We need a six-rotor folding spraying drone for farmers and contractors who treat small, steep or wet fields that a tractor can't get into. It should carry 10 L (10 kg) of liquid and empty it in 8 minutes or less, covering at least 3 m per pass from 1 m above the crop. One battery has to outlast one tankful. It must run on the packs our customers already own: 44.4 V, 16 Ah, 160 x 210 x 58 mm, 4 kg. It also has to take standard spray tips with the 15 mm flange.

It travels in a pickup with other gear, so packed it must fit 1.1 x 1.1 m and stand no more than 500 mm high. One person sets it up and changes batteries in the field, wearing wet gloves and without tools. Keep it under 30 kg at take-off. It has to survive landings at three times its weight with a full tank. If a motor dies, I want it to come down under control. Expect dust, sun, spray chemicals and a daily rinse.

We'll sell about 200 a year at a middle price, so no exotic parts, but it can't feel cheap either. We're an ordinary small drone maker: our own machine shop, router and electronics bench, plus the usual local suppliers for plastics, rubber, sheet metal, castings, composites and circuit boards.

## Design

**What the tankful asks of the rotors**

I budget 15 kg dry with the battery, so 25 kg at take-off. Metal inner tubes and laminate plates could push the dry mass to about 17.2 kg, an estimate still to be weighed, so I check the loads at 27.2 kg too. Hover then takes 41 to 44 N from each rotor. I size each one for 91 N, or 546 N together, about twice the heavier weight. If one motor dies and its opposite is throttled back, four rotors still give 364 N against 267 N.

The battery sets the propeller size. It holds 44.4 V x 16 Ah = 710 Wh, of which I use 80 %. With propellers about 663 mm over the tips I estimate 3.3 kW in hover at 25 kg, or 3.75 kW at 27.2 kg, which gives 9 minutes. Propellers of 500 mm would need about a third more power and leave under 7 minutes, and the tank alone takes 6.6. So the large ones stay. The rotors stand on a hexagon of 700 mm radius, which leaves about 36 mm between neighbouring tips.

**Where the tank and battery go**

A tank dropped through the body would keep the liquid near the rotor plane. But it is 260 mm wide, and the inner arm clamps begin 113 mm from the centre, so its opening would remove them. The tank hangs below instead, on four posts bolted through both body plates.

A pack above the electronics would be easy to reach, but its 58 mm would raise the canopy from 445 to 503 mm, over the limit. It goes into the 74 mm gap between tank and body. The pack is strapped to a tray on the bench. The tray slides in from the tail, a spring plunger locks it, and a latching anti-spark plug connects it.

**Folding sideways, with wires inside**

Arms that fold down would put the pod ends within about 16 mm of the ground, because the pods reach about 339 mm beyond the fold and the arms stand at 355 mm. So the arms fold sideways on vertical pins: the side arms by 112 degrees, the corner arms by 135 or 140. The blades lie back along the arms. The packed machine measures about 0.90 x 0.85 m.

Each fold is a tongue and fork in 7075 aluminium on a 4 mm coiled pin. A captive sleeve with an M42 x 1.5 thread draws the two faces together, so the pin carries little flight load. About seven turns free it, and a thumb lug and flutes give a wet glove some grip. A greased O-ring under the sleeve's lip resists shaking loose. At full thrust the split carries 91 N x 300 mm = 27 N m.

Leads, and the hose in the two side arms, pass through a 21 mm bore that opens to 33 mm at the fold. Two loose twists in the inner tube provide the slack for folding.

**Arms and body**

The inner tubes are 35 x 32 mm in 6061. At the clamp edge, 91 N x 533 mm over a section modulus of 1,268 mm³ gives 38 MPa. The outer tubes are 30 x 27 mm phenolic laminate. At the cross-screw hole of the longer ones, 91 N x 258 mm over about 815 mm³ gives 29 MPa. Laminate suits the price, but it is less stiff than carbon fibre. With a modulus of 8 GPa the longer outer tube alone gives about 4 mm at the rotor under full thrust, so arm vibration needs a flight test.

Two 2.5 mm laminate plates stand 43 mm apart. Each arm sits in two split clamps 44 mm apart, and the outer clamp pushes on the plate with up to 91 x 582 / 44 = 1.2 kN. Routing suits 200 sets a year and needs no tool. The laminate also insulates the power board above it.

**The drive in each pod**

Each rotor is driven directly, so there is no gearbox to seal. The motor gives 1.5 N m at 3,000 rpm in hover and 3 N m at 4,500 rpm. At 170 rpm/V it makes 0.056 N m per amp, so 3 N m takes about 54 A of phase current, where the controller limits it. Six arms at 37 A draw 222 A, inside the 240 A of a 15C pack, but for seconds only: the battery plug is rated for 150 A steady and 300 A peak.

Lift passes from the shaft through two 10 x 22 x 6 mm bearings to a lip in the motor base. Spacers between both pairs of rings let the shaft be pressed in without loading the balls. The controller is potted against spray, and the pod is a drained cover, which on the side arms also carries the drop nozzle. A dowel between motor mount and tube keeps the rotor upright.

**Parts that earn a mould**

A year takes 1,200 pods and 1,200 blades of each hand, enough for injection moulds in glass-filled nylon. A blade pulls on its root with roughly 1,540 N at 4,500 rpm, an estimate to be proved by a spin test. The root is therefore 8 mm thick, cored from below and turns on a steel bush.

The tank is needed only 200 times a year. It is rotationally moulded in HDPE, with turned necks spin-welded in. The canopy is vacuum-formed ASA.

**Spraying**

Two 110-degree tips at 0.76 L/min each empty 10 L in 6.6 minutes. They hang under the side rotors, 1.38 m apart. From 1 m up, each fan spreads 2.86 m and together they span 4.2 m. A bought 3.5 L/min pump with a bypass feeds them. The flow meter and tee hang below the body, so a leak there stays out of the electrics inside the body.

**Landing**

Four bent 5052 legs, 6 mm thick, stand on flat skids with rubber shoes. At three times 27 kg each leg takes about 199 N at its shoe. Bending is highest at the outer bolt hole of the top tab, where 199 N x 95 mm over about 224 mm³ gives 84 MPa. The legs also splay sideways, so the top bend is 45 mm wide to take the twist.

**Assembly and service**

The lower plate is fitted out first, then the clamps, inner arms and upper plate. Legs, folds and outer tubes follow. Motors are finished on the bench and screwed to their mounts before the controllers and pods close them. The equipped tank goes on its posts, then come the electronics, canopy, battery and, last, the propellers. Six screws free the canopy. The electronics plate lifts off a hatch over the power board.

**Check against the brief**

- 10 L payload: not shown yet; the estimated tank room of 10.8 L leaves only 8 % to spare, to be confirmed on the first moulding.
- Emptying time: met, 6.6 minutes at 2.8 bar against 8.
- Swath: 4.2 m by geometry; evenness in the downwash is to be tested.
- Battery outlasting a tankful: about 9 minutes against 6.6, to be tested.
- Customers' pack and standard tips: met in size (the tray holds 160 x 210 mm, the nozzle cap a 15 mm flange); the packs' plug and 15C rating are to be asked of the buyer.
- Packed size: met, about 0.90 x 0.85 m and 445 mm high against 1.1 x 1.1 m and 500 mm.
- Take-off mass: 25 kg as budgeted or 27.2 kg as estimated, against 30 kg; the first machine has to be weighed to show it.
- Set-up and battery change without tools: the set-up is missed until a catch shows each sleeve to be tight; the battery change is met, as plug, plunger, tray and straps all open by hand. The time and gloved grip are to be tested.
- Landing at three times its weight: 84 MPa in bending is under 5052-H32's yield of about 160 MPa with the load shared by four legs. On two legs it doubles to 168 MPa, a miss, so the legs must be thicker, with the twist worked in; the twist and uneven landings are then to be tested.
- Motor failure: thrust suffices, but four motors must each give over 2 N m against a rated 1.5; how long they stand the heat has to be worked out. Control is to be tested.
- Dust, sun, chemicals and rinsing: to be tested, once UV-stabilised grades are chosen for tank, pods and blades.
- Middle price: not costed, so quotes are needed before release; no exotic materials are used.

The weak spots stay open. The outlet elbow clears the ground by only 48 mm, so stubble can reach it. If it breaks, the tank drains its chemicals beside the operator, so a channel of 3 mm aluminium passes under it, 41 mm off the ground. It hangs from the pump bracket on two wing nuts and comes off by hand to let the filter out downwards. With the whole machine resting on it, its rear edge rises 1.2 mm to the tank's floor, which by my estimate then bears 114 N. Bending is highest at the edge of the pump's shelf, where (267 N x 55.5 mm - 114 N x 82 mm) over 60 mm³ gives 91 MPa. The floor's own give adds to that; it and a hard landing on a stone are to be tested. By the same sum, three times the load gives about 206 MPa, past the yield, so the channel must first be thicker. The hose leaves the channel sideways and stays exposed until it gets a guard too. Sleeves are tightened by feel. A loose one could let an arm give way in flight, so each needs a spring catch, set to it at assembly, that engages only when the sleeve is tight and that a wet glove can release. Its shape has to be worked out: one turn short of tight, the thumb lug stands only 1.5 mm farther out. Whether it still tells tight from slack on a worn thread is to be tested. Pin friction alone, about 1.2 N m, holds the folded arms, so a strap for the road must be added. There is no stop button on the machine: the pilot disarms by radio, and the battery plug isolates. Turning blades bar the way to that plug, so I supply a transmitter with a guarded switch, set to stop all six rotors at once and to keep them from starting.

The model that follows has no catches yet. I won't release it for flight without them.

design.py (build123d, millimetres) builds the pieces and their assembly, and ends with product, the parts list, where each made piece names the folder of its shop programs. Its other words: bodies: what moves as one, the first standing still; joins: how the copies of a body hold; joints: a tree, each at 0 in the pose drawn; stops: copies that meet at the end of a range; cables: drawn only; order: each copy with the way it comes from, and how far; show: about six seconds of the product at work; carries: the load of its use; yearly: how many are made in a year; spec: the ratings, loads, sizes and flows of such a product; drives: what moves each axis; tools: tool points with their payload; balances: it walks, flies, swims or balances. Part 1 of 4:

FILE: design.py
"""Six-rotor folding crop sprayer with a 10 L tank. The nose is toward -y; the two nozzle arms lie along x."""

import functools
import math

from build123d import *


# Layout. An arm's frame has its origin on the fold's split, x outward; a motor's has it where rotor axis and arm axis cross.
ARMS = range(6)
NOZZLE_ARMS, CORNER_ARMS = (0, 3), (1, 2, 4, 5)
ROTOR_RADIUS, ARM_Z = 700, 355
CORNER_ANGLE = 66.5
HEADINGS = [0, CORNER_ANGLE, 180 - CORNER_ANGLE, 180, 180 + CORNER_ANGLE, 360 - CORNER_ANGLE]
SIDE_REACH, CORNER_REACH = 300, 272  # from the fold to the rotor
REACHES = [SIDE_REACH, CORNER_REACH, CORNER_REACH] * 2
PARKED = [90.5, 90, 89, 93, 85, 91]  # each propeller's angle to its arm

# Screw holes
PITCH = {3: 0.5, 4: 0.7, 5: 0.8, 6: 1}
CLEAR = {3: 3.4, 4: 4.5, 5: 5.5, 6: 6.6}
SINK = 8.96  # countersink for ISO 10642 M4

# Centre body: two plates with the arms clamped between them
PLATE, DECK = 2.5, 43
LOWER_Z, UPPER_Z = ARM_Z - DECK / 2 - PLATE, ARM_Z + DECK / 2
CLAMP_AT, CLAMP_WIDTH, CLAMP_THICK, CLAMP_BOLT, CLAMP_GAP = (-238, -282), 53, 10, 22, 0.3
STANDOFF_D, POST_THREAD = 7, 8
STANDOFFS = [(72, 40), (-72, 40), (72, -40), (-72, -40), (0, 97), (0, -97)]
PLATE_SIDE, PLATE_FLANK, PLATE_CORNER = (170, 27), [(-320, 29.3), (-250, 29.3), (-230, 25.5), (-230, -27)], 5
LOWER_NOSE, UPPER_NOSE, PLATE_TAIL = (60, -185), (60, -150), (54, 222)
HATCH, TAIL_WINDOW, ANTENNA_AT = (116, 150), (110, 32, 126), (0, 170)  # the compass stands at the tail, away from the motor currents
AVIONICS, AVIONICS_SLOT, AVIONICS_SLOT_X = (158, 208, 36), (44, 12), 48
HOSE_X, HOSE_DROP, METER_Y, TEE_Y, METER_SCREW = 50, 21.5, -126, -78, 11  # meter and tee hang under the body, so that a leak drips clear of the electrics
HOSE_HOLE_X, LEAD_HOLE, GROMMET_HOLE, PUMP_SOCKET, PUMP_THREAD = 89, (22, METER_Y), 13, (78, -163), 12
SEAT_THICK, SEAT_EAR, SEAT_WAIST, LEG_BOLTS = 8, 6, (20.5, -2), [(-251, 12), (-269, 12)]

# Canopy: convex bodies, each given by the corners of its core, with all edges rounded
CANOPY_FACE, CANOPY_ROUND, CANOPY_WALL, CANOPY_DRAFT = -210, 8, 1.5, 3
CANOPY_FOOT, CANOPY_RIM, NOSE_RISE = 315, 328, ((-178, 328), (-229, 360))
FLANK_Y, TAIL_Y = 27, 220
LEAN = math.tan(math.radians(CANOPY_DRAFT))
BOSS = [(-5.5, 21, CANOPY_FOOT), (-8.5, 18, 369), (-9, 9, 378)]  # from the canopy's face, about the arm
FLANK = [(x, FLANK_Y - (z - CANOPY_FOOT) * LEAN, z) for x, z in ((-24, CANOPY_FOOT), (-27, 381), (-128, CANOPY_FOOT), (-128, 388))]
NOSE = [(34, -222, CANOPY_FOOT), (32, -217, 398), (106, -74, 415)]
TAIL = [(60, TAIL_Y - (z - CANOPY_FOOT) * LEAN, z) for z in (CANOPY_FOOT, 386)] + [(94, 120, 396)]
SHOULDER = [(184.5, 23, CANOPY_FOOT), (181.5, 19, 369), (181, 9, 378), (138, 58, CANOPY_FOOT), (133, 54, 397), (108, 52, 413)]
CABIN = [(120, -90, CANOPY_FOOT), (120, 90, CANOPY_FOOT), (26, -208, CANOPY_FOOT), (24, -203, 402), (84, 205, CANOPY_FOOT), (80, 201, 380), (68, 199, 413),
         (100, -66, 419), (94, 90, 419), (46, -60, 427), (40, 40, 435), (40, 100, 437), (36, 156, 433)]
POST_AT, TAIL_POST_X, POST_BACK, POST_HOLE, POST_THICK = -260, 40, 10, 5.8, 10
COLLAR_D, COLLAR_LENGTH, COLLAR_AT, COLLAR_GRIP, NOTCH_DEPTH = 46, 12, -218, 1, 14

# Arms and folds
INNER_D, OUTER_D, TUBE_WALL = 35, 30, 1.5
INNER_FROM, INNER_TO, OUTER_FROM = -292, -32, 28
INNER_SCREW, OUTER_SCREW, DOWEL_PLAY = -41, 42, 0.2
SPIGOT, GLUE_GAP = 25, 0.05
FOLD_D, FOLD_BORE, SPIGOT_BORE, NECK_D, FLANGE_LENGTH = 40.1, 21, 23, 32, 19
PIN_Y, PIN_D, PIN_GRIP = 14.5, 4, 0.04  # a coiled pin springs against all three eyes, and keeps a folded arm where it is put with about 1.2 N m
LUG, TONGUE, CHEEK, FOLD_PLAY, PIN_FLAT, KNUCKLE_FROM = 4.5, 8, 8, 0.1, 5, 7
FOLD_STOP = 140  # the tongue's back meets the floor of the fork
LUG_ROOM = round((FOLD_D / 2 - PIN_Y) * math.tan(math.radians(FOLD_STOP / 2)), 2)
MOUTH_D, MOUTH_DEEP, MOUTH_EDGE, MOUTH_CORNER = 33, 27, 0.8, 4.2  # room for the leads and the hose to swing wide of the knuckle
CORD, LOCK_GROOVE, LIP_BORE = 1.5, (29.5, 20.2, 22.2), 32.2  # a greased O-ring, squeezed 10 % by the sleeve's lip, keeps it from shaking loose
LOCK_THREAD, LOCK_PITCH, LOCK_FROM, LOCK_TO, SLEEVE_BORE = 42, 1.5, -28, -18, 40.4
SLEEVE_D, SLEEVE_END, FLUTES, FLUTE_D, FLUTE_DEPTH, FLUTE_FROM = 46, 23, 12, 6, 0.8, -3
BAND_D, BAND_WIDTH, THUMB_HIGH, THUMB_WIDTH = 47, 7, 5.5, 9  # a lug for the thumb; a seated sleeve covers the thread to its end
LOCK_TRAVEL, LOCK_TURNS = 56, 8  # off the thread, then slid clear of the knuckle
FOLD_RANGE = [112, 135, FOLD_STOP] * 2  # until the pod lies by the next arm or the canopy

# Motor mount, pod and lamp
MOUNT_UNDER, MOUNT_TOP, MOUNT_ROUND = 16, 20, 8
MOUNT_PLAN = [(31, 13), (17, 24), (-24, 24), (-49, 17)]
SADDLE_FROM, SADDLE_TO, SADDLE_WIDTH, SADDLE_SCREWS, SADDLE_BOLT, CAP_WALL, CAP_EAR = -51, -32, 43, (-37, -46), 18, 2.5, 6.5
DOWEL_X, DOWEL_D, DOWEL_LENGTH, DOWEL_GRIP, DOWEL_SLIP = -41.5, 3, 6, 0.02, 0.1  # sets the rotor's axis upright and keeps the mount on its tube
PAD_X, PAD_SIZE, PAD_THICK, PAD_SQUEEZE, BOARD = 8, (26, 32), 2, 0.5, 1.6
BOARD_SCREWS, BOSS_D = [(20, 20), (20, -20), (-24.5, 21), (-24.5, -21)], 6
CONTROLLER_PLAN = [(34, 14), (18.5, 28.5), (-24, 28.5), (-30, 26)]
CAN_X, CAN_Y, CAN_SIZE = (-13.8, -2.6, 8.6), 21.6, (10.3, 16.5)  # the controller's six link capacitors
PHASE_X, PHASE_STEP, PHASE_SLOT, PHASE_RECESS, PHASE_SQUEEZE, PHASE_PIN, PHASE_HOLE = 25.5, 6.5, (20, 7), 1.5, 0.3, 3.5, 4.6
SUPPLY_PAD, SIGNAL_PAD, SUPPLY_BEND, SIGNAL_BEND, JOINT_ROOM = (-23, 8), (-26, 0), 12.4, 8, (11, 26, 1.5)  # the mount is relieved over the supply's solder joints
POTTING_SKIN, POTTING_DEEP, POTTING_GAP = 0.7, 5.5, 0.1
POD_WALL, CHIMNEY_BORE, CHIMNEY_FLOOR, POD_RIM = 1.8, 6.4, 2, MOUNT_UNDER - 0.3
POD_BED, DRAIN_X, DRAIN_D = 3.2, -24, 2  # the floor is thicker, to bear a knock on the drop rod
POD = [(x, y, MOUNT_TOP) for x, y in MOUNT_PLAN] + [(30, 12.4, 0), (16.6, 23.1, 0), (-24, 23.1, -2), (-48, 16.2, -5), (-47.4, 6, -14), (12, 11, -18), (-28, 11, -18)]
POD_FLOOR = -18 - MOUNT_ROUND
LAMP_X, LAMP_SIZE = 28, (19, 5)

# Motor: a 62 x 15 outrunner with 24 slots and 28 poles, 1.5 N m at 3000 rpm in hover
BELL_D, RING_WALL, RING_FROM, RING_TO, BELL_UNDER, BELL_TOP = 74, 2, 24, 47, 48.5, 55
STATOR_D, STATOR_BORE, STATOR_FROM, STATOR_TO, SLOTS, POLES, AIR_GAP = 62, 38, 29, 44, 24, 28, 0.5
SHAFT_D, BEARING_D, BEARING_WIDTH, BEARING_RING, PILOT_HIGH = 10, 22, 6, 18.5, 1.9
JOURNAL, HOUSING = SHAFT_D + 0.004, BEARING_D + 0.02  # 6900 bearings: a k5 journal, and an H7 housing with retaining compound
BEARINGS_AT = (MOUNT_TOP + PILOT_HIGH + 0.1, STATOR_TO - BEARING_WIDTH)
SHAFT_SEAT, SHAFT_HEAD, SHAFT_HEAD_HIGH, SHAFT_THREAD = 12, 14, 2, 10.5
SHAFT_END = BEARINGS_AT[0] + 0.3  # short of the lower bearing, so that the washer clamps both inner rings and their spacer
MOTOR_CIRCLE, BASE_THREAD, BASE_FLANGE, BASE_WINDOW = 30, 7.5, 3, (7, 26)
VENTS, VENT_RADIUS, VENT_SIZE = 6, 24.5, (9, 24)

# Propeller, 660 across. Blades are paired within 0.1 g, and each bell is balanced to G2.5 with putty under its crown
PIVOT, ROOT_D, ROOT_THICK, NECK, WASHER = 26, 22, 8, 13, 0.5
BUSH_D, BUSH_BORE, BUSH_PLAY, SPRING_GAP = 8, 5.1, 0.2, 0.75  # the bolt is tight on a bush, and a disc spring clamps the root flat with 375 N
HUB_EAR, HUB_ARM, HUB_BLOCK, HUB_SCREW, STRAP_THICK, STRAP_WIDTH = 3.5, 8, (26, 18, 3), (7, 13.5), 3, 18
HUB_RECESS = (SHAFT_HEAD + 0.1, SHAFT_HEAD_HIGH + 0.5)
BLADE_Z = BELL_TOP + HUB_ARM + WASHER + ROOT_THICK / 2
BUSH_LENGTH = ROOT_THICK + 2 * WASHER + SPRING_GAP
STRAP_Z = BELL_TOP + HUB_ARM + BUSH_LENGTH
BLADE_RANGE = 104
ROOT_RIB, ROOT_SKIN, CORE_FADE, CORE_DRAFT = 2.7, 4.2, 1.5, 1  # the thick root is cored from below, and the pockets run out along the blade
ROOT_WEB, WEB_ANGLE, CORE_ROUND = 2, 150, 3  # two ribs tie the eye to the rim where the bush bears; it is blended into the skin, and no rib pulls on its weld line
CORE_PLAN = [(NECK, -7.5), (52, -11), (52, 7.5), (NECK, 7.5)]
# From the pivot: span, leading edge y and z, trailing edge y and z, camber, thickness, thickness of the edges
BLADE = [(NECK, 11, 0, -11, 0, 0, ROOT_THICK, ROOT_THICK), (22, 11.2, 0.3, -12.5, -1, 0.2, 7, 5), (36, 12, 1.8, -19, -6, 0.8, 5.4, 2), (54, 13.5, 3.4, -31, -12.5, 1.8, 4.5, 1.1),
         (76, 14.5, 4.4, -39, -15, 2.6, 4.4, 1), (102, 15, 4.8, -40, -13.5, 2.8, 4.2, 1), (135, 14, 5, -36, -9, 2.5, 3.9, 1), (175, 12.5, 5, -31, -4.5, 2.1, 3.4, 1),
         (215, 11, 5, -26, -1, 1.7, 2.9, 1), (250, 9.5, 5, -22, 1, 1.4, 2.5, 1), (274, 8.5, 5, -19.5, 1.8, 1.2, 2.2, 1), (286, 6.5, 4.2, -19, 1.2, 1, 2.1, 1),
         (293, 0, 1.2, -19.5, -1.4, 0.7, 2, 1), (299, -9, -4, -20.5, -5.6, 0.4, 1.9, 1.1), (305, -19, -11, -22.5, -11.4, 0.1, 1.7, 1.3)]

# Undercarriage
LEG_THICK, LEG_WIDTH, LEG_BEND, LEG_SLOPE, LEG_TOP, FOOT_X, FOOT_LENGTH, FOOT_BOLTS = 6, 30, 9, 68, (165, 141), 258, 50, (8, 21)
LEG_FLARE = (15, 70)  # the top bend takes the twist of a landing, and is this much wider inboard over this length
SKID_WIDTH, SKID_THICK = 25, 4
SHOE_WALL, SHOE_FROM, SHOE_LENGTH, SHOE_GRIP, SHOE_CORNER = 3, 26, 28, 0.4, 3.5
SKID_TOP = SHOE_WALL + SKID_THICK
LEG_UPPER = LOWER_Z - SEAT_THICK - LEG_THICK - LEG_BEND  # heights of the two bends' centres
LEG_LOWER = SKID_TOP + LEG_THICK + LEG_BEND
LEG_LENGTH = (LEG_UPPER - LEG_LOWER) / math.sin(math.radians(LEG_SLOPE))
FOOT_Y = LEG_TOP[1] + LEG_LENGTH * math.cos(math.radians(LEG_SLOPE))

# Tank, 10 L with room for air
TANK_WALL, TANK_ROUND, TANK_TOP, TANK_FRONT = 3, 12, 257, -155
OUTLET_Y, SUMP_FLAT, SUMP_Z = -105, 44, 93  # the floor falls from all sides to a flat round the outlet
EAR_TOP, EAR_THICK, EAR_ROUND = TANK_TOP - 2, 26, 8
TANK = [(x, y, TANK_TOP - TANK_ROUND) for x, y in ((54, TANK_FRONT + TANK_ROUND), (116, -78), (118, 118), (56, 164))] + [
    (54, TANK_FRONT + TANK_ROUND, 109), (113, -78, 144), (115, 116, 144), (55, 160, 144), (44, 70, 117)] + [
    (SUMP_FLAT / 2, OUTLET_Y + s * SUMP_FLAT / 2, SUMP_Z + TANK_ROUND) for s in (1, -1)]
EARS = [(x, y, z) for x, z in ((113, EAR_TOP - EAR_ROUND), (112.5, EAR_TOP - EAR_THICK + EAR_ROUND)) for y in (-132, 174)]
TANK_BOLTS, EAR_NOTCH, TANK_POST_D = [(x, y) for y in (-122, 161) for x in (105, -105)], 11, 14
EAR_SLEEVE_D, EAR_SLEEVE_BORE = 9, 6.4  # takes the bolt's pull off the hollow ear
TANK_POST_THREADS, DECK_SPACER_D = (20, 14), 12  # each post is bolted through both plates and a spacer between them
FILLER, FILLER_TILT, SPOUT_D, SPOUT_SHOULDER, SPOUT_STRAIGHT, SPOUT_BEND = (0, -229, 279), 28, 100, -25, -60, 60
DUCT_D, DUCT_RISE, DUCT_Y = 60, 2, (-195, -130)  # joins the roof to the spout above the liquid, so that the air gets out as the tank fills
FILLER_THREAD, FILLER_PITCH, FILLER_MOUTH, CAP_D, CAP_HIGH, GASKET = 68, 3, -5, 83, 21, 2
CAP_FLUTES = {"filler": (24, 1.5), "outlet": (12, 1.2)}  # number and depth, for wet gloves
OUTLET_NECK_HIGH, OUTLET_THREAD, OUTLET_PITCH, OUTLET_CAP_D, OUTLET_CAP_HIGH = 15, 34, 2, 42, 22
FILTER_D, FILTER_RIM, FILTER_SEAT, FILTER_HIGH, FILTER_WINDOWS = 20, 26, -4, 52, (6, 7.5)
FILLER_HOLE, OUTLET_HOLE, NECK_FLANGE, VENT_HOLE, RELIEF_HOLE, RELIEF_X = 62, 25, 2.5, 4, 1.5, 4.6
INSERT_D, INSERT_FLANGE, INSERT_HEAD = 10, 15, 1.5
PUMP_INSERTS = [(x, z) for x in (-15, 45) for z in (117, 133)]
BRACKET_THICK, BRACKET_X, BRACKET_TOP, SHELF_Z, SHELF_END = 2, (-24, 84), 140, 88, -215
GUARD_THICK, GUARD_X, GUARD_INSIDE, GUARD_ENDS = 3, (-24, 16), (-130, -80, 44), (-212, 92)  # a channel under the outlet's elbow, hung from the pump's shelf
GUARD_STUDS, STUD_LENGTH = [(-13, -169), (-13, -199)], 15
PUMP_AT, PUMP_FEET, PUMP_BARB = (0, -190, 114), [(x, y) for x in (50, 76) for y in (-18, 18)], (-20, 12)

# Battery and electrics
BATTERY, BATTERY_Y, STRAP_Y, WEBBING = (160, 210, 58), 40, 50, (25, 2)
# The pack is strapped to its tray on the bench, between two lips. The tray slides in from the tail until its ears meet the rails, and a plunger drops into its notch.
TRAY_PAD, TRAY_PAD_AT, LIP_PAD_Z = (100, 10, 1.5), (71, 52), 14  # keeps the pack off the metal
TRAY_THICK, TRAY_WIDTH, TRAY_EAR, TRAY_INSIDE, TRAY_WINDOW = 2, 186, 4, BATTERY[1] + 2 * TRAY_PAD[2] + 1, (132, 78)
LIP_WIDTH, LIP_HIGH, HANDLE, HAND_HOLE = 110, 20, 33, (90, 20)
RAIL_X, RAIL, RAIL_LIP, RAIL_SLOT, RAIL_LEAD, RAIL_PLAY, RAIL_SCREW = 85.5, (20, 180, 12), 2.5, 2.5, (1, 8), 0.4, (100, 75)
LATCH_X, LATCH_THREAD, LATCH_PIN, LATCH_LIFT = 91, 6, 3, 4
RAIL_Z = TANK_TOP + INSERT_HEAD
TRAY_Z = RAIL_Z + RAIL_LIP
BATTERY_Z = TRAY_Z + TRAY_THICK + TRAY_PAD[2]
POWER_BOARD_D, POWER_SCREW, POWER_SPACER, SOCKET_RADIUS, SOCKET_PINS = 112, (42, 24), 5, 40, 7.2
MAIN_PAD, AUX_PADS, LEAD_HOLES = (8, -47), [(4, -10), (4, 10)], (2.6, 4.5)
POWER_Z = LOWER_Z + PLATE + POWER_SPACER
MAIN_SOCKET, MAIN_BODY, MAIN_SCREW = (0, -160), (32, 15), 21
DECK_Z = UPPER_Z + 2 * PLATE

# Drop nozzles, from the pod's floor down
ROD_X, ROD_THREAD, ROD_PITCH, ROD_ENGAGED, ROD_GASKET = -8, 10, 1, 12, 1
RELIEF_D, SEAL_BORE, SEAL_DEEP = 8.5, 10.9, 2  # an O-ring in each relief of the rod's threads
SEAT_D, SEAT_END, BLEED_Z, ROD_D, ROD_END, ROD_BORE = 15, -46, -26, 13, -96, 5
BLEED_FLAT, SEAT_FLAT = SEAT_D / 2 - 1, 10
NOZZLE_LENGTH, NOZZLE_THREAD, NOZZLE_PITCH, NOZZLE_CAP_D = 43, 18, 1.5, 42
TIP_FLANGE, TIP_D = 15, 10.5  # the standard flange of spray tips and strainers


def polar(radius, angle):
    return radius * math.cos(math.radians(angle)), radius * math.sin(math.radians(angle))


def spot(at, *point):
    """A point of the frame `at`, in the frame outside it."""
    return tuple((at * Pos(*point)).position)


def both_x(points):
    return [(s * p[0], *p[1:]) for p in points for s in (1, -1)]


def both_y(points):
    return [(p[0], s * p[1], *p[2:]) for p in points for s in (1, -1)]


def ring_y(points):
    """A closed outline from its half on +y."""
    return points + [(x, -y) for x, y in points[::-1]]


MOTORS = [Pos(*polar(ROTOR_RADIUS, 60 * k), ARM_Z) * Rot(0, 0, HEADINGS[k]) for k in ARMS]
FOLDS = [MOTORS[k] * Pos(-REACHES[k], 0, 0) for k in ARMS]
AXES = [at * Rot(0, 90, 0) for at in FOLDS]  # z along the arm, -x up
ROTORS = [MOTORS[k] * Rot(0, 0, PARKED[k]) for k in ARMS]
PIVOTS = [at * Rot(0, 0, a) * Pos(PIVOT, 0, 0) for at in ROTORS for a in (0, 180)]
OUTSIDE = {1: -1, 2: 1, 4: -1, 5: 1}  # the side of each corner arm that faces the waist
FLIP = Rot(180, 0, 0)
CLAMP_BOLTS = [[spot(at, x, y, 0)[:2] for x in CLAMP_AT for y in (CLAMP_BOLT, -CLAMP_BOLT)] for at in FOLDS]
KEEPERS = [spot(at, CLAMP_AT[1], 0, 0)[:2] for at in FOLDS]
LIMITS = [spot(at, INNER_FROM - STANDOFF_D / 2, (INNER_D - TUBE_WALL) / 2, 0)[:2] for at in FOLDS]
SKIN = (CANOPY_ROUND - CANOPY_WALL) / math.cos(math.radians(CANOPY_DRAFT)) - (ARM_Z - CANOPY_FOOT) * LEAN
POSTS = [FOLDS[k] * Pos(POST_AT, OUTSIDE[k] * (FLANK_Y + SKIN), 0) * Rot(0, 0, 90 * OUTSIDE[k]) for k in CORNER_ARMS] + [
    Pos(x, TAIL_Y + SKIN, ARM_Z) * Rot(0, 0, 90) for x in (TAIL_POST_X, -TAIL_POST_X)]
POST_HOLES = [spot(at, -POST_HOLE, 0, 0)[:2] for at in POSTS]
CANOPY_SCREWS = [at * Rot(0, 90 - CANOPY_DRAFT, 0) * Pos(0, 0, CANOPY_WALL) for at in POSTS]
SEAT_SCREWS = both_x(both_y([((CLAMP_AT[0] - CLAMP_AT[1]) / 2, CLAMP_BOLT)]))
LEG_HOLES = [spot(FOLDS[1], x, -y, 0)[:2] for x, y in LEG_BOLTS]
FOOT_HOLES = [(FOOT_X, FOOT_Y - y) for y in FOOT_BOLTS]
MOTOR_SCREWS = [polar(MOTOR_CIRCLE / 2, 45 + 90 * i) for i in range(4)]
CLAMP_SCREWS = both_y([(x, SADDLE_BOLT) for x in SADDLE_SCREWS])
HUB_SCREWS = both_x(both_y([HUB_SCREW]))
POWER_SCREWS = both_x(both_y([POWER_SCREW]))
MAIN_SCREWS = [(MAIN_SOCKET[0] + s * MAIN_SCREW, MAIN_SOCKET[1]) for s in (1, -1)]
HOSE_SCREWS = [(HOSE_X - METER_SCREW, METER_Y), (HOSE_X + METER_SCREW, METER_Y), (HOSE_X - METER_SCREW / 2, TEE_Y), (HOSE_X + METER_SCREW / 2, TEE_Y)]
SOCKETS = [Rot(0, 0, 60 * k) * Pos(SOCKET_RADIUS, 0, POWER_Z + BOARD) for k in ARMS]
FILLER_AT = Location(FILLER, (FILLER_TILT, 0, 0))
OUTLET_AT = Pos(0, OUTLET_Y, SUMP_Z - OUTLET_NECK_HIGH)
RAILS = [Pos(0, BATTERY_Y, RAIL_Z) * Rot(0, 0, a) for a in (0, 180)]
GROMMETS = both_x([(HOSE_HOLE_X, 0)]) + [LEAD_HOLE]
CANS = both_y([(x, CAN_Y) for x in CAN_X])
PHASES = [(PHASE_X, i * PHASE_STEP) for i in (-1, 0, 1)]
INSERTS = [Pos(x, TANK_FRONT, z) * Rot(90, 0, 0) for x, z in PUMP_INSERTS] + [Pos(x, BATTERY_Y + y, TANK_TOP) for x, y in both_x(both_y([RAIL_SCREW]))]
DROPS = [MOTORS[k] * Pos(ROD_X, 0, POD_FLOOR) for k in NOZZLE_ARMS]
CONTROLLER_Z = MOUNT_UNDER - PAD_THICK - BOARD


# Turned outlines as (radius, z), from the lower end up: the outside, then the bore.
def barrel(d, low, high, edge=0.3):
    """A cylinder with broken ends; a negative edge chamfers a bore."""
    return [(d / 2 - edge, low), (d / 2, low + abs(edge)), (d / 2, high - abs(edge)), (d / 2 - edge, high)]


INNER_SPIGOT, OUTER_SPIGOT = INNER_D / 2 - TUBE_WALL - GLUE_GAP, OUTER_D / 2 - TUBE_WALL - GLUE_GAP
INNER_HALF = ([(INNER_SPIGOT - 0.5, INNER_TO - SPIGOT), (INNER_SPIGOT, INNER_TO - SPIGOT + 0.5), (INNER_SPIGOT, INNER_TO), (INNER_D / 2, INNER_TO),
               (LOCK_THREAD / 2, LOCK_FROM), (LOCK_THREAD / 2, LOCK_TO - 1), (FOLD_D / 2, LOCK_TO), (FOLD_D / 2, LUG - 0.5), (FOLD_D / 2 - 0.5, LUG)],
              [(INNER_SPIGOT - 1.2, INNER_TO - SPIGOT), (INNER_SPIGOT - 2.2, INNER_SCREW - 7), (SPIGOT_BORE / 2, INNER_SCREW - 3.5), (SPIGOT_BORE / 2, INNER_TO), (FOLD_BORE / 2, INNER_TO + 2), (FOLD_BORE / 2, LUG)])
OUTER_HALF = (barrel(FOLD_D, -LUG, FLANGE_LENGTH, 0.5) + [(NECK_D / 2, FLANGE_LENGTH), (NECK_D / 2, OUTER_FROM - 0.5), (NECK_D / 2 - 0.5, OUTER_FROM), (OUTER_SPIGOT, OUTER_FROM),
                                                         (OUTER_SPIGOT, OUTER_FROM + SPIGOT - 0.5), (OUTER_SPIGOT - 0.5, OUTER_FROM + SPIGOT)],
              [(FOLD_BORE / 2, -LUG), (FOLD_BORE / 2, OUTER_SCREW + 3), (OUTER_SPIGOT - 1.2, OUTER_FROM + SPIGOT)])
SLEEVE = (barrel(BAND_D + 2 * THUMB_HIGH, LOCK_FROM, LOCK_FROM + BAND_WIDTH, 1) + [(SLEEVE_D / 2, LOCK_FROM + BAND_WIDTH), (SLEEVE_D / 2, SLEEVE_END - 5), (SLEEVE_D / 2 - 3.5, SLEEVE_END)],
          [(LOCK_THREAD / 2, LOCK_FROM), (LOCK_THREAD / 2, LOCK_TO + 1), (SLEEVE_BORE / 2, LOCK_TO + 1), (SLEEVE_BORE / 2, FLANGE_LENGTH), (LIP_BORE / 2 + 0.4, FLANGE_LENGTH),
           (LIP_BORE / 2, FLANGE_LENGTH + 0.9), (LIP_BORE / 2, SLEEVE_END - 0.3), (LIP_BORE / 2 + 0.3, SLEEVE_END)])
STATOR_SEAT = STATOR_BORE / 2 - 0.02
MOTOR_BASE = ([(STATOR_D / 2 - 0.3, MOUNT_TOP), (STATOR_D / 2, MOUNT_TOP + 0.3), (STATOR_D / 2, MOUNT_TOP + BASE_FLANGE), (20.5, MOUNT_TOP + BASE_FLANGE), (20.5, STATOR_FROM),
               (STATOR_SEAT, STATOR_FROM), (STATOR_SEAT, STATOR_TO - 0.5), (STATOR_SEAT - 0.5, STATOR_TO), (14, STATOR_TO), (13, STATOR_TO + 2)],
              [(HOUSING / 2 + 0.4, MOUNT_TOP), (HOUSING / 2, MOUNT_TOP + 0.4), (HOUSING / 2, STATOR_TO), (9.5, STATOR_TO), (9.5, STATOR_TO + 2)])
RING_BORE = BELL_D - 2 * RING_WALL
FLUX_RING = (barrel(BELL_D, RING_FROM, RING_TO), barrel(RING_BORE, RING_FROM, RING_TO, -0.3))
BELL = ([(RING_BORE / 2 - 0.33, STATOR_TO), (RING_BORE / 2 - 0.03, STATOR_TO + 0.3), (RING_BORE / 2 - 0.03, RING_TO), (BELL_D / 2, RING_TO), (BELL_D / 2, 50.5), (31.5, BELL_TOP)],
        [(32.5, STATOR_TO), (32.5, BELL_UNDER), (SHAFT_SEAT / 2, BELL_UNDER), (SHAFT_SEAT / 2, BELL_TOP)])
SHAFT = ([(JOURNAL / 2 - 0.4, SHAFT_END), (JOURNAL / 2, SHAFT_END + 0.4), (JOURNAL / 2, STATOR_TO), (SHAFT_SEAT / 2 - 0.28, STATOR_TO), (SHAFT_SEAT / 2 + 0.02, STATOR_TO + 0.8),
          (SHAFT_SEAT / 2 + 0.02, BELL_TOP), (SHAFT_HEAD / 2, BELL_TOP), (SHAFT_HEAD / 2, BELL_TOP + SHAFT_HEAD_HIGH - 0.4), (SHAFT_HEAD / 2 - 0.4, BELL_TOP + SHAFT_HEAD_HIGH)], [])
SPACER_LENGTH = round(BEARINGS_AT[1] - BEARINGS_AT[0] - BEARING_WIDTH, 1)
BEARING_SPACER = (barrel(BEARING_D - 0.1, 0, SPACER_LENGTH), [(9.5, 0), (9.5, SPACER_LENGTH)])
SHAFT_SPACER = (barrel(13, 0, SPACER_LENGTH, 0.2), [(SHAFT_D / 2 + 0.1, 0), (SHAFT_D / 2 + 0.1, SPACER_LENGTH)])
BLADE_BUSH = (barrel(BUSH_D, 0, BUSH_LENGTH, 0.2), [(BUSH_BORE / 2, 0), (BUSH_BORE / 2, BUSH_LENGTH)])
STANDOFF = (barrel(STANDOFF_D, 0, DECK), [])
TANK_POST = (barrel(TANK_POST_D, 0, LOWER_Z - EAR_TOP, 0.5), [])
DECK_SPACER = (barrel(DECK_SPACER_D, 0, DECK), [(CLEAR[6] / 2, 0), (CLEAR[6] / 2, DECK)])
EAR_SLEEVE = (barrel(EAR_SLEEVE_D, 0, EAR_THICK, 0.2), [(EAR_SLEEVE_BORE / 2, 0), (EAR_SLEEVE_BORE / 2, EAR_THICK)])
FILLER_CAP = ([(CAP_D / 2 - 0.5, -CAP_HIGH), (CAP_D / 2, 0.5 - CAP_HIGH), (CAP_D / 2, -3), (CAP_D / 2 - 1, -1), (CAP_D / 2 - 3, 0)],
              [(FILLER_THREAD / 2, -CAP_HIGH), (FILLER_THREAD / 2, FILLER_MOUTH + GASKET), (VENT_HOLE / 2, FILLER_MOUTH + GASKET), (VENT_HOLE / 2, 0)])
OUTLET_CAP = (barrel(OUTLET_CAP_D, -OUTLET_CAP_HIGH / 2, OUTLET_CAP_HIGH / 2, 1),
              [(ROD_THREAD / 2, -OUTLET_CAP_HIGH / 2), (ROD_THREAD / 2, FILTER_SEAT), (FILTER_RIM / 2 + 0.1, FILTER_SEAT), (FILTER_RIM / 2 + 0.1, -GASKET), (OUTLET_THREAD / 2, -GASKET),
               (OUTLET_THREAD / 2, OUTLET_CAP_HIGH / 2)])
FILLER_NECK = ([(FILLER_HOLE / 2 - 0.6, SPOUT_SHOULDER - 5), (FILLER_HOLE / 2 - 0.1, SPOUT_SHOULDER - 4.5), (FILLER_HOLE / 2 - 0.1, SPOUT_SHOULDER), (39, SPOUT_SHOULDER), (39, SPOUT_SHOULDER + NECK_FLANGE),
                (FILLER_THREAD / 2, SPOUT_SHOULDER + NECK_FLANGE), (FILLER_THREAD / 2, FILLER_MOUTH - 1.5), (FILLER_THREAD / 2 - 1.5, FILLER_MOUTH)], [(28, SPOUT_SHOULDER - 5), (28, FILLER_MOUTH)])
OUTLET_FLANGE, OUTLET_TOP = OUTLET_NECK_HIGH - NECK_FLANGE, OUTLET_NECK_HIGH + TANK_WALL
OUTLET_NECK = ([(OUTLET_THREAD / 2 - 1.2, 0), (OUTLET_THREAD / 2, 1.2), (OUTLET_THREAD / 2, OUTLET_FLANGE), (21, OUTLET_FLANGE), (21, OUTLET_NECK_HIGH), (OUTLET_HOLE / 2 - 0.1, OUTLET_NECK_HIGH),
                (OUTLET_HOLE / 2 - 0.1, OUTLET_TOP - 0.4), (OUTLET_HOLE / 2 - 0.5, OUTLET_TOP)], [(FILTER_D / 2 + 0.5, 0), (FILTER_D / 2 + 0.5, OUTLET_TOP)])
STUD_TOP = POD_BED + 6
ROD_SEAT = (barrel(SEAT_D, SEAT_END, -ROD_GASKET, 0.5) + [(ROD_THREAD / 2, -ROD_GASKET), (ROD_THREAD / 2, STUD_TOP - 0.7), (ROD_THREAD / 2 - 0.7, STUD_TOP)],
            [(SEAL_BORE / 2 + 0.2, SEAT_END), (SEAL_BORE / 2, SEAT_END + 0.4), (SEAL_BORE / 2, SEAT_END + SEAL_DEEP), (ROD_THREAD / 2, SEAT_END + SEAL_DEEP),
             (ROD_THREAD / 2, SEAT_END + ROD_ENGAGED + 2), (4.5, SEAT_END + ROD_ENGAGED + 2), (4.5, SEAT_END + ROD_ENGAGED + 4),
             (2.1, SEAT_END + ROD_ENGAGED + 5.4), (2.1, STUD_TOP - 6), (2.5, STUD_TOP - 6), (2.5, STUD_TOP)])
DROP_ROD = (barrel(ROD_THREAD, ROD_END - ROD_ENGAGED, ROD_END, 0.7)[:2] + [(ROD_THREAD / 2, ROD_END)] + barrel(ROD_D, ROD_END, SEAT_END) + [(ROD_THREAD / 2, SEAT_END)]
            + barrel(ROD_THREAD, SEAT_END, SEAT_END + ROD_ENGAGED, 0.7)[2:], [(ROD_BORE / 2, ROD_END - ROD_ENGAGED), (ROD_BORE / 2, SEAT_END + ROD_ENGAGED)])
NOZZLE_BODY = ([(NOZZLE_THREAD / 2 - 1, -NOZZLE_LENGTH), (NOZZLE_THREAD / 2, 1 - NOZZLE_LENGTH), (NOZZLE_THREAD / 2, -33), (15.5, -33), (15.5, -32), (13.5, -13), (9.5, -10), (9.5, -1), (8.5, 0)],
               [(5.5, -NOZZLE_LENGTH), (5.5, -16), (4.5, -15.4), (4.5, -ROD_ENGAGED - 2), (ROD_THREAD / 2, -ROD_ENGAGED - 2),
                (ROD_THREAD / 2, -SEAL_DEEP), (SEAL_BORE / 2, -SEAL_DEEP), (SEAL_BORE / 2, -0.4), (SEAL_BORE / 2 + 0.2, 0)])
NOZZLE_CAP = ([(NOZZLE_CAP_D / 2 - 1, -6), (NOZZLE_CAP_D / 2, -5), (NOZZLE_CAP_D / 2, -1), (15.5, 6), (15.5, 9.5)],
              [(12, -6), (TIP_D / 2 + 0.25, -5), (TIP_D / 2 + 0.25, -3.5), (NOZZLE_THREAD / 2, -3.5), (NOZZLE_THREAD / 2, 9.5)])
# Thread reliefs as (diameter, from, to)
SEAT_RELIEF = (RELIEF_D, -ROD_GASKET, 1)
ROD_RELIEFS = [(RELIEF_D, ROD_END - SEAL_DEEP, ROD_END), (RELIEF_D, SEAT_END, SEAT_END + SEAL_DEEP)]
NOZZLE_RELIEF = (15.8, -36, -33)
FILLER_RELIEF = (64, SPOUT_SHOULDER + NECK_FLANGE, SPOUT_SHOULDER + NECK_FLANGE + 1.5 * FILLER_PITCH)
OUTLET_RELIEF = (31.2, OUTLET_FLANGE - 1.5 * OUTLET_PITCH, OUTLET_FLANGE)
CAP_RELIEFS = {"filler": (FILLER_THREAD + 0.6, FILLER_MOUTH + GASKET, FILLER_MOUTH - 3), "outlet": (OUTLET_THREAD + 0.6, -GASKET, 2), "nozzle": (NOZZLE_THREAD + 0.4, -3.5, -0.5)}


def turned(outside, bore=()):
    """The body that an outline and its bore sweep about z."""
    with BuildPart() as part:
        with BuildSketch(Plane.XZ):
            Polygon(*outside, *(bore[::-1] or [(0, outside[-1][1]), (0, outside[0][1])]), align=None)
        revolve(axis=Axis.Z)
    return part.part


def ring(outer, inner, low, high):
    return turned([(outer / 2, low), (outer / 2, high)], [(inner / 2, low), (inner / 2, high)] if inner else [])


def relieved(outline, grooves):
    with BuildPart() as part:
        add(turned(*outline))
        for d, low, high in grooves:
            add(ring(2 * d, d, low, high), mode=Mode.SUBTRACT)
    return part.part


def tapped(d, deep):
    """The room of a blind tapped hole that runs down from z = 0; it is drilled three pitches deeper."""
    core, floor = (d - PITCH[d]) / 2, -deep - 3 * PITCH[d]
    return turned([(core, floor), (core, -deep), (d / 2, -deep), (d / 2, 0)])


def rounded(corners, radius):
    """The convex body on these corners, grown all round by the radius."""
    return offset(ConvexPolyhedron(corners, mode=Mode.PRIVATE), radius, kind=Kind.ARC, mode=Mode.PRIVATE).solid()


def drilled(points, d):
    """Round openings for a sketch."""
    with BuildSketch() as holes:
        with Locations(*points):
            Circle(d / 2)
    return holes.sketch


# Centre body
def plate_outline(nose):
    rear = [spot(FOLDS[1], x, -y, 0)[:2] for x, y in PLATE_FLANK]
    half = [nose] + [(x, -y) for x, y in rear[::-1]] + [(PLATE_SIDE[0], -PLATE_SIDE[1]), PLATE_SIDE] + rear + [PLATE_TAIL]
    with BuildSketch() as outline:
        Polygon(*half, *[(-x, y) for x, y in half[::-1]], align=None)
        fillet(outline.vertices(), PLATE_CORNER)
        add(drilled(sum(CLAMP_BOLTS, []), CLEAR[4]), mode=Mode.SUBTRACT)
        add(drilled(STANDOFFS + LIMITS + POST_HOLES, CLEAR[3]), mode=Mode.SUBTRACT)
        add(drilled(TANK_BOLTS, CLEAR[6]), mode=Mode.SUBTRACT)
    return outline.sketch


def make_lower_plate():
    with BuildPart() as part:
        with BuildSketch():
            add(plate_outline(LOWER_NOSE))
            add(drilled(POWER_SCREWS + MAIN_SCREWS + HOSE_SCREWS, CLEAR[3]), mode=Mode.SUBTRACT)
            add(drilled(GROMMETS, GROMMET_HOLE), mode=Mode.SUBTRACT)
            add(drilled([PUMP_SOCKET], PUMP_THREAD + 0.3), mode=Mode.SUBTRACT)
            with Locations(MAIN_SOCKET):
                RectangleRounded(MAIN_BODY[0] + 0.6, MAIN_BODY[1] + 0.6, 3.3, mode=Mode.SUBTRACT)
        extrude(amount=PLATE)
    return part.part


def make_upper_plate():
    with BuildPart() as part:
        with BuildSketch():
            add(plate_outline(UPPER_NOSE))
            add(drilled(KEEPERS, CLEAR[4]), mode=Mode.SUBTRACT)
            RectangleRounded(*HATCH, 20, mode=Mode.SUBTRACT)
            with Locations((0, TAIL_WINDOW[2])):
                RectangleRounded(*TAIL_WINDOW[:2], 12, mode=Mode.SUBTRACT)
        extrude(amount=PLATE)
    return part.part


def make_avionics_plate():
    with BuildPart() as part:
        with BuildSketch():
            RectangleRounded(*AVIONICS)
            add(drilled(STANDOFFS, CLEAR[3]), mode=Mode.SUBTRACT)
            with Locations(*both_x([(AVIONICS_SLOT_X, 0)])):
                SlotOverall(*AVIONICS_SLOT, rotation=90, mode=Mode.SUBTRACT)
        extrude(amount=PLATE)
    return part.part


def root_clamp(*holes):
    """Half of a tube clamp. The tube lies along z; the back, at +y, bears on a plate."""
    with BuildPart() as part:
        with BuildSketch():
            with Locations((0, CLAMP_GAP)):
                Rectangle(CLAMP_WIDTH, DECK / 2 - CLAMP_GAP, align=(Align.CENTER, Align.MIN))
            Circle(INNER_D / 2, mode=Mode.SUBTRACT)
        extrude(amount=CLAMP_THICK / 2, both=True)
        with BuildSketch(Plane.XZ):
            for x, d in holes:
                add(drilled([(x, 0)], d))
        extrude(amount=-DECK, mode=Mode.SUBTRACT)
    return part.part


def make_lower_clamp():
    return root_clamp((CLAMP_BOLT, 4), (-CLAMP_BOLT, 4))


def make_upper_clamp():
    return root_clamp((CLAMP_BOLT, CLEAR[4]), (-CLAMP_BOLT, CLEAR[4]), (0, 4))


def make_standoff():
    with BuildPart() as part:
        add(turned(*STANDOFF))
        with Locations(FLIP, Pos(0, 0, DECK)):
            add(tapped(3, POST_THREAD), mode=Mode.SUBTRACT)
    return part.part


def make_canopy_post():
    """Stands between the plates; its face at +x leans with the canopy's skirt."""
    with BuildPart() as part:
        with BuildSketch(Plane.XZ):
            Polygon((-POST_BACK, -DECK / 2), (DECK / 2 * LEAN, -DECK / 2), (-DECK / 2 * LEAN, DECK / 2), (-POST_BACK, DECK / 2), align=None)
        extrude(amount=POST_THICK / 2, both=True)
        with Locations(Pos(-POST_HOLE, 0, -DECK / 2) * FLIP, Pos(-POST_HOLE, 0, DECK / 2)):
            add(tapped(3, POST_THREAD), mode=Mode.SUBTRACT)
        with Locations(Rot(0, 90 - CANOPY_DRAFT, 0)):
            Cylinder(1.5, 3 * POST_BACK, mode=Mode.SUBTRACT)
    return part.part


@functools.cache
def canopy_form(radius):
    def deck(k, more):
        return rounded(both_x([spot(FOLDS[k], CANOPY_FACE + x, y, z - ARM_Z) for x, y, z in both_y(BOSS) + FLANK] + more), radius)

    return rounded(both_x(CABIN), radius) + rounded(both_x(both_y(SHOULDER)), radius) + deck(5, NOSE) + deck(2, TAIL)


def make_canopy():
    (y0, z0), (y1, z1) = NOSE_RISE
    with BuildPart() as part:
        add(canopy_form(CANOPY_ROUND))
        add(canopy_form(CANOPY_ROUND - CANOPY_WALL), mode=Mode.SUBTRACT)
        with BuildSketch(Plane.YZ):
            Polygon((2 * y1 - y0, 0), (300, 0), (300, CANOPY_RIM), (y0, z0), (2 * y1 - y0, 2 * z1 - z0), align=None)
        extrude(amount=300, both=True, mode=Mode.SUBTRACT)
        with BuildSketch(*[Plane(at * Pos(0, 0, CANOPY_FACE - NOTCH_DEPTH)) for at in AXES]):
            Circle(COLLAR_D / 2)
            Rectangle(COLLAR_D, COLLAR_D, align=(Align.MIN, Align.CENTER))
        extrude(amount=2 * NOTCH_DEPTH, mode=Mode.SUBTRACT)
        with Locations(*CANOPY_SCREWS):
            Cylinder(CLEAR[3] / 2, 4 * CANOPY_WALL, mode=Mode.SUBTRACT)
    return part.part


def make_arm_collar():
    return ring(COLLAR_D, INNER_D - COLLAR_GRIP, 0, COLLAR_LENGTH)


# Arms, built along z with the top at -x
def arm_tube(d, low, high, holes):
    with BuildPart() as part:
        with BuildSketch(Plane.XY.offset(low)):
            Circle(d / 2)
            Circle(d / 2 - TUBE_WALL, mode=Mode.SUBTRACT)
        extrude(amount=high - low)
        with BuildSketch(Plane.YZ):
            for z, hole in holes:
                add(drilled([(0, z)], hole))
        extrude(amount=-d, mode=Mode.SUBTRACT)
    return part.part


def outer_holes(reach):
    return [(OUTER_SCREW, 3 + DOWEL_PLAY), (reach + DOWEL_X, DOWEL_D + DOWEL_SLIP)]


def make_inner_tube():
    return arm_tube(INNER_D, INNER_FROM, INNER_TO, [(z, 4 + DOWEL_PLAY) for z in (CLAMP_AT[1], INNER_SCREW)])


def make_side_tube():
    return arm_tube(OUTER_D, OUTER_FROM, SIDE_REACH + SADDLE_TO, outer_holes(SIDE_REACH))


def make_corner_tube():
    return arm_tube(OUTER_D, OUTER_FROM, CORNER_REACH + SADDLE_TO, outer_holes(CORNER_REACH))


def knuckle_cuts(across):
    """Two open pockets beside a knuckle, beyond |x| = across."""
    with BuildSketch() as cuts:
        with Locations(*both_x([(across + FOLD_D / 2, KNUCKLE_FROM + FOLD_D / 2)])):
            Rectangle(FOLD_D, FOLD_D)
    return cuts.sketch


def fold_mouth():
    """The wide end of a fold's bore; its flat side is the knuckle."""
    with BuildSketch() as mouth:
        Circle(MOUTH_D / 2)
        with Locations((0, PIN_Y - LUG)):
            Rectangle(MOUTH_D, MOUTH_D, align=(Align.CENTER, Align.MIN), mode=Mode.SUBTRACT)
        fillet(mouth.vertices().group_by(Axis.Y)[-1], MOUTH_CORNER)
    return mouth.sketch


def fold_passage(deep):
    """What is cut away for the leads from a half whose face looks to +z: the mouth, its chamfer, and the corner that leaves the knuckle a round nose."""
    radius = MOUTH_D / 2
    with BuildPart() as chamfer_ring:
        add(turned([(radius, -MOUTH_EDGE), (radius + MOUTH_EDGE, 0)]))
        split(bisect_by=Plane.XZ.offset(-KNUCKLE_FROM))
    with BuildPart() as passage:
        with BuildSketch(Plane.YZ):
            with Locations((PIN_Y, 0)):
                Rectangle(2 * LUG, 2 * LUG, align=(Align.MAX, Align.MIN))
                Circle(LUG, mode=Mode.SUBTRACT)
        extrude(amount=CHEEK, both=True)
        extrude(fold_mouth(), deep, dir=(0, 0, -1))
    return [passage.part, chamfer_ring.part]


def fold_holes(at, screw):
    with BuildPart() as holes:
        with BuildSketch(Plane.YZ):
            add(drilled([(0, at)], screw))
        extrude(amount=-FOLD_D)
        with Locations(Location((0, PIN_Y, 0), (0, 90, 0))):
            Cylinder(PIN_D / 2, FOLD_D)
    return holes.part


def make_inner_hinge():
    """The fork of the fold, with the lock thread."""
    with BuildPart() as part:
        add(turned(*INNER_HALF))
        with BuildSketch():
            Circle(FOLD_D)
            with Locations((0, PIN_Y - LUG)):
                Rectangle(2 * CHEEK, FOLD_D, align=(Align.CENTER, Align.MIN), mode=Mode.SUBTRACT)
        extrude(amount=LUG, mode=Mode.SUBTRACT)
        extrude(knuckle_cuts(CHEEK), PIN_FLAT, dir=(0, 0, -1), mode=Mode.SUBTRACT)
        with Locations((0, 0, -LUG_ROOM)):
            Box(TONGUE + 2 * FOLD_PLAY, FOLD_D, FOLD_D, align=(Align.CENTER, Align.MIN, Align.MIN), mode=Mode.SUBTRACT)
        add(fold_passage(MOUTH_DEEP), mode=Mode.SUBTRACT)
        add(fold_holes(INNER_SCREW, 4), mode=Mode.SUBTRACT)
    return part.part


def make_outer_hinge():
    """The tongue of the fold, with the flange that the sleeve pulls on."""
    with BuildPart() as part:
        add(relieved(OUTER_HALF, [LOCK_GROOVE]))
        with BuildSketch():
            Circle(FOLD_D)
            with Locations((0, PIN_Y - LUG)):
                Rectangle(TONGUE, FOLD_D, align=(Align.CENTER, Align.MIN), mode=Mode.SUBTRACT)
        extrude(amount=-LUG, mode=Mode.SUBTRACT)
        extrude(knuckle_cuts(TONGUE / 2), LUG_ROOM, mode=Mode.SUBTRACT)
        add([Rot(0, 180, 0) * cut for cut in fold_passage(LUG_ROOM)], mode=Mode.SUBTRACT)
        add(fold_holes(OUTER_SCREW, 3), mode=Mode.SUBTRACT)
    return part.part


def fluted(d, count, depth, low, high):
    """The cutter's room for flutes along a round of that diameter."""
    with BuildPart() as flutes:
        with BuildSketch(Plane.XY.offset(low)):
            with PolarLocations(d / 2 + FLUTE_D / 2 - depth, count):
                Circle(FLUTE_D / 2)
        extrude(amount=high - low)
    return flutes.part


def make_lock_sleeve():
    with BuildSketch() as band:
        Circle(BAND_D / 2)
        Rectangle(SLEEVE_D, THUMB_WIDTH, align=(Align.MAX, Align.CENTER))
        fillet([v for v in band.vertices() if -BAND_D / 2 < v.X < 0], 4.2)
    with BuildPart() as part:
        add(turned(*SLEEVE))
        with BuildSketch(Plane.XY.offset(LOCK_FROM)):
            Circle(2 * SLEEVE_D)
            add(band.sketch, mode=Mode.SUBTRACT)
        extrude(amount=BAND_WIDTH, mode=Mode.SUBTRACT)
        add(fluted(SLEEVE_D, FLUTES, FLUTE_DEPTH, FLUTE_FROM, SLEEVE_END), mode=Mode.SUBTRACT)
    return part.part


# Motor mount and pod, in the motor's frame
def phase_slot(grown, low, high):
    with BuildPart() as slot:
        with BuildSketch(Plane.XY.offset(low)):
            with Locations((PHASE_X, 0)):
                SlotOverall(*(size + 2 * grown for size in PHASE_SLOT), rotation=90)
        extrude(amount=high - low)
    return slot.part


def joint_room(play=0.0):
    length, width, deep = JOINT_ROOM
    with BuildPart() as room:
        with BuildSketch(Plane.XY.offset(MOUNT_UNDER - play)):
            with Locations((SUPPLY_PAD[0], 0)):
                RectangleRounded(length - 2 * play, width - 2 * play, 3.5)
        extrude(amount=deep)
    return room.part

def make_motor_mount():
    with BuildPart() as part:
        with BuildSketch(Plane.XY.offset(MOUNT_UNDER)):
            Polygon(*ring_y(MOUNT_PLAN), align=None)
            offset(amount=MOUNT_ROUND)
        extrude(amount=MOUNT_TOP - MOUNT_UNDER)
        with BuildSketch(Plane.XY.offset(MOUNT_UNDER)):
            add(drilled(BOARD_SCREWS, BOSS_D))
        extrude(amount=-PAD_THICK)
        with BuildSketch(Plane.XY.offset(CLAMP_GAP)):
            with Locations(((SADDLE_FROM + SADDLE_TO) / 2, 0)):
                RectangleRounded(SADDLE_TO - SADDLE_FROM, SADDLE_WIDTH, 2)
        extrude(amount=MOUNT_UNDER - CLAMP_GAP)
        with BuildSketch(Plane.YZ.offset(SADDLE_FROM)):
            Circle(OUTER_D / 2)
        extrude(amount=SADDLE_TO - SADDLE_FROM, mode=Mode.SUBTRACT)
        add(ring(BEARING_D - 0.1, 0, MOUNT_TOP, MOUNT_TOP + PILOT_HIGH))  # centres the motor and shuts its bearings in
        with BuildSketch():
            Circle(BEARING_RING / 2)
            add(drilled(CLAMP_SCREWS, CLEAR[3]))
            add(drilled(BOARD_SCREWS, 3))
            add(drilled([(DOWEL_X, 0)], DOWEL_D - DOWEL_GRIP))
        extrude(amount=2 * MOUNT_TOP, mode=Mode.SUBTRACT)
        add([phase_slot(0, 0, MOUNT_TOP), phase_slot(PHASE_RECESS, MOUNT_TOP - PHASE_RECESS, MOUNT_TOP), joint_room()], mode=Mode.SUBTRACT)
        with Locations(*[Pos(x, y, MOUNT_UNDER) * FLIP for x, y in MOTOR_SCREWS]):
            CounterSinkHole(CLEAR[4] / 2, SINK / 2, MOUNT_TOP - MOUNT_UNDER, 90)
    return part.part


def make_mount_cap():
    """The lower half of the clamp on the outer tube, built along z with the tube's top at -x."""
    with BuildPart() as part:
        with BuildSketch() as section:
            Circle(OUTER_D / 2 + CAP_WALL)
            Rectangle(2 * CAP_EAR, SADDLE_WIDTH)
            fillet([v for v in section.vertices() if abs(v.X - CAP_EAR) < 0.01 and abs(v.Y) < SADDLE_BOLT], 4.5)
            fillet([v for v in section.vertices() if abs(v.X - CAP_EAR) < 0.01 and abs(v.Y) > SADDLE_WIDTH / 2 - 0.01], 1)
            Circle(OUTER_D / 2, mode=Mode.SUBTRACT)
            split(bisect_by=Plane.YZ.offset(CLAMP_GAP))
        extrude(amount=SADDLE_TO - SADDLE_FROM)
        with BuildSketch(Plane.YZ):
            add(drilled([(y, x - SADDLE_FROM) for x, y in CLAMP_SCREWS], 3))
        extrude(amount=OUTER_D, mode=Mode.SUBTRACT)
    return part.part


@functools.cache
def pod_form(radius):
    return rounded(both_y(POD), radius)


def chimneys(grown, top):
    """The four wells for the pod's screws, or with `grown` the bosses round them."""
    flare = (top - POD_FLOOR) * math.tan(math.radians(1))
    well = turned([(CHIMNEY_BORE / 2 + grown + flare, POD_FLOOR), (CHIMNEY_BORE / 2 + grown, top)])
    return [Pos(x, y) * well for x, y in BOARD_SCREWS]


def lamp_window(play=0.0):
    with BuildPart() as window:
        with BuildSketch(Plane.XY.offset(POD_FLOOR)):
            with Locations((LAMP_X, 0)):
                SlotOverall(LAMP_SIZE[0] - 2 * play, LAMP_SIZE[1] - 2 * play, rotation=90)
        extrude(amount=-POD_FLOOR)
    return window.part


def tube_notch():
    """The pod's opening for the arm; its sides open 3 degrees."""
    radius, lean = OUTER_D / 2 + 0.3, 3
    foot = polar(radius, -lean)
    top = (foot[0] + (MOUNT_TOP - foot[1]) * math.tan(math.radians(lean)), MOUNT_TOP)
    with BuildPart() as notch:
        with BuildSketch(Plane.YZ.offset(SADDLE_FROM)):
            Circle(radius)
            Polygon(foot, top, (-top[0], top[1]), (-foot[0], foot[1]), align=None)
        extrude(amount=-MOUNT_TOP)
    return notch.part


@functools.cache
def pod_room():
    with BuildPart() as room:
        add(pod_form(MOUNT_ROUND - POD_WALL))
        split(bisect_by=Plane.XY.offset(POD_FLOOR + POD_BED))
        add(chimneys(POD_WALL * 0.8, CONTROLLER_Z), mode=Mode.SUBTRACT)
    return room.part


def pod_openings():
    return chimneys(0, CONTROLLER_Z - CHIMNEY_FLOOR) + [Pos(x, y) * ring(CLEAR[3], 0, 0, CONTROLLER_Z + 1) for x, y in BOARD_SCREWS] + [
        Pos(x, 0, POD_FLOOR) * ring(d, 0, -1, POD_BED + 1) for x, d in ((ROD_X, ROD_THREAD + 0.3), (DRAIN_X, DRAIN_D))] + [lamp_window(), tube_notch()]


def make_pod():
    with BuildPart() as part:
        add(pod_form(MOUNT_ROUND))
        add(pod_room(), mode=Mode.SUBTRACT)
        split(bisect_by=Plane.XY.offset(POD_RIM), keep=Keep.BOTTOM)
        add(pod_openings(), mode=Mode.SUBTRACT)
    return part.part


def make_lamp_lens():
    with BuildPart() as part:
        add(lamp_window(2 * GLUE_GAP))
        add(pod_form(MOUNT_ROUND), mode=Mode.INTERSECT)
        add(pod_form(MOUNT_ROUND - POD_WALL), mode=Mode.SUBTRACT)
    return part.part


def make_controller_board():
    with BuildPart() as part:
        with BuildSketch() as outline:
            Polygon(*ring_y(CONTROLLER_PLAN), align=None)
            add(drilled(BOARD_SCREWS, 3.2), mode=Mode.SUBTRACT)
            add(drilled(both_y([SUPPLY_PAD]), LEAD_HOLES[0]), mode=Mode.SUBTRACT)
            add(drilled(PHASES, PHASE_HOLE), mode=Mode.SUBTRACT)
        extrude(amount=BOARD)
    return part.part


def make_power_board():
    with BuildPart() as part:
        with BuildSketch():
            Circle(POWER_BOARD_D / 2)
            add(drilled(POWER_SCREWS, 3.2), mode=Mode.SUBTRACT)
            add(drilled(both_x([MAIN_PAD]) + [spot(at, 0, s * SOCKET_PINS / 2, 0)[:2] for at in SOCKETS for s in (1, -1)], LEAD_HOLES[1]), mode=Mode.SUBTRACT)
        extrude(amount=BOARD)
    return part.part


# Motor
def kidneys(count, radius, width, angle):
    with BuildSketch() as slots:
        for i in range(count):
            SlotArc(Edge.make_circle(radius, start_angle=360 * i / count - angle / 2, end_angle=360 * i / count + angle / 2), width)
    return slots.sketch


def make_motor_base():
    with BuildPart() as part:
        add(turned(*MOTOR_BASE))
        extrude(Pos(0, 0, MOUNT_TOP) * kidneys(4, PHASE_X, *BASE_WINDOW), BASE_FLANGE, dir=(0, 0, 1), mode=Mode.SUBTRACT)
        with Locations(*[Pos(x, y, MOUNT_TOP) * FLIP for x, y in MOTOR_SCREWS]):
            add(tapped(4, BASE_THREAD), mode=Mode.SUBTRACT)
    return part.part


def make_bearing_spacer():
    return turned(*BEARING_SPACER)


def make_shaft_spacer():
    """Backs the upper bearing's inner ring while the shaft is pressed in against the lower one's, so that the balls take no force."""
    return turned(*SHAFT_SPACER)


def make_flux_ring():
    return turned(*FLUX_RING)


def make_bell():
    with BuildPart() as part:
        add(turned(*BELL))
        with BuildSketch(Plane.XY.offset(BELL_UNDER)):
            add(kidneys(VENTS, VENT_RADIUS, *VENT_SIZE), rotation=30)
            add(drilled(HUB_SCREWS, 3))
        extrude(amount=BELL_TOP - BELL_UNDER, mode=Mode.SUBTRACT)
    return part.part


def make_motor_shaft():
    with BuildPart() as part:
        add(turned(*SHAFT))
        with Locations(Pos(0, 0, SHAFT_END) * FLIP):
            add(tapped(6, SHAFT_THREAD), mode=Mode.SUBTRACT)
    return part.part


# Propeller
def make_propeller_hub():
    with BuildPart() as part:
        with BuildSketch() as foot:
            SlotCenterToCenter(2 * PIVOT, HUB_BLOCK[1])
            RectangleRounded(2 * HUB_SCREW[0] + 9, 2 * HUB_SCREW[1] + 9, 4.5)
            fillet([v for v in foot.vertices() if abs(abs(v.Y) - HUB_BLOCK[1] / 2) < 0.01 and abs(v.X) < PIVOT - 1], 4.2)
        extrude(amount=HUB_EAR)
        with BuildSketch():
            SlotCenterToCenter(2 * PIVOT, HUB_BLOCK[1])
        extrude(amount=HUB_ARM)
        with BuildSketch():
            RectangleRounded(*HUB_BLOCK)  # the folded blades stop on this block
        extrude(amount=STRAP_Z - BELL_TOP - 0.2)
        with BuildSketch():
            add(drilled(HUB_SCREWS, CLEAR[3]))
            add(drilled(both_x([(PIVOT, 0)]), 5))
        extrude(amount=HUB_ARM, mode=Mode.SUBTRACT)
        add(ring(HUB_RECESS[0], 0, 0, HUB_RECESS[1]), mode=Mode.SUBTRACT)
    return part.part


def make_blade_bush():
    return turned(*BLADE_BUSH)


def make_hub_strap():
    with BuildPart() as part:
        with BuildSketch():
            SlotCenterToCenter(2 * PIVOT, STRAP_WIDTH)
            SlotOverall(PIVOT, STRAP_WIDTH / 2.5, mode=Mode.SUBTRACT)
            add(drilled(both_x([(PIVOT, 0)]), 5.3), mode=Mode.SUBTRACT)
        extrude(amount=STRAP_THICK)
    return part.part
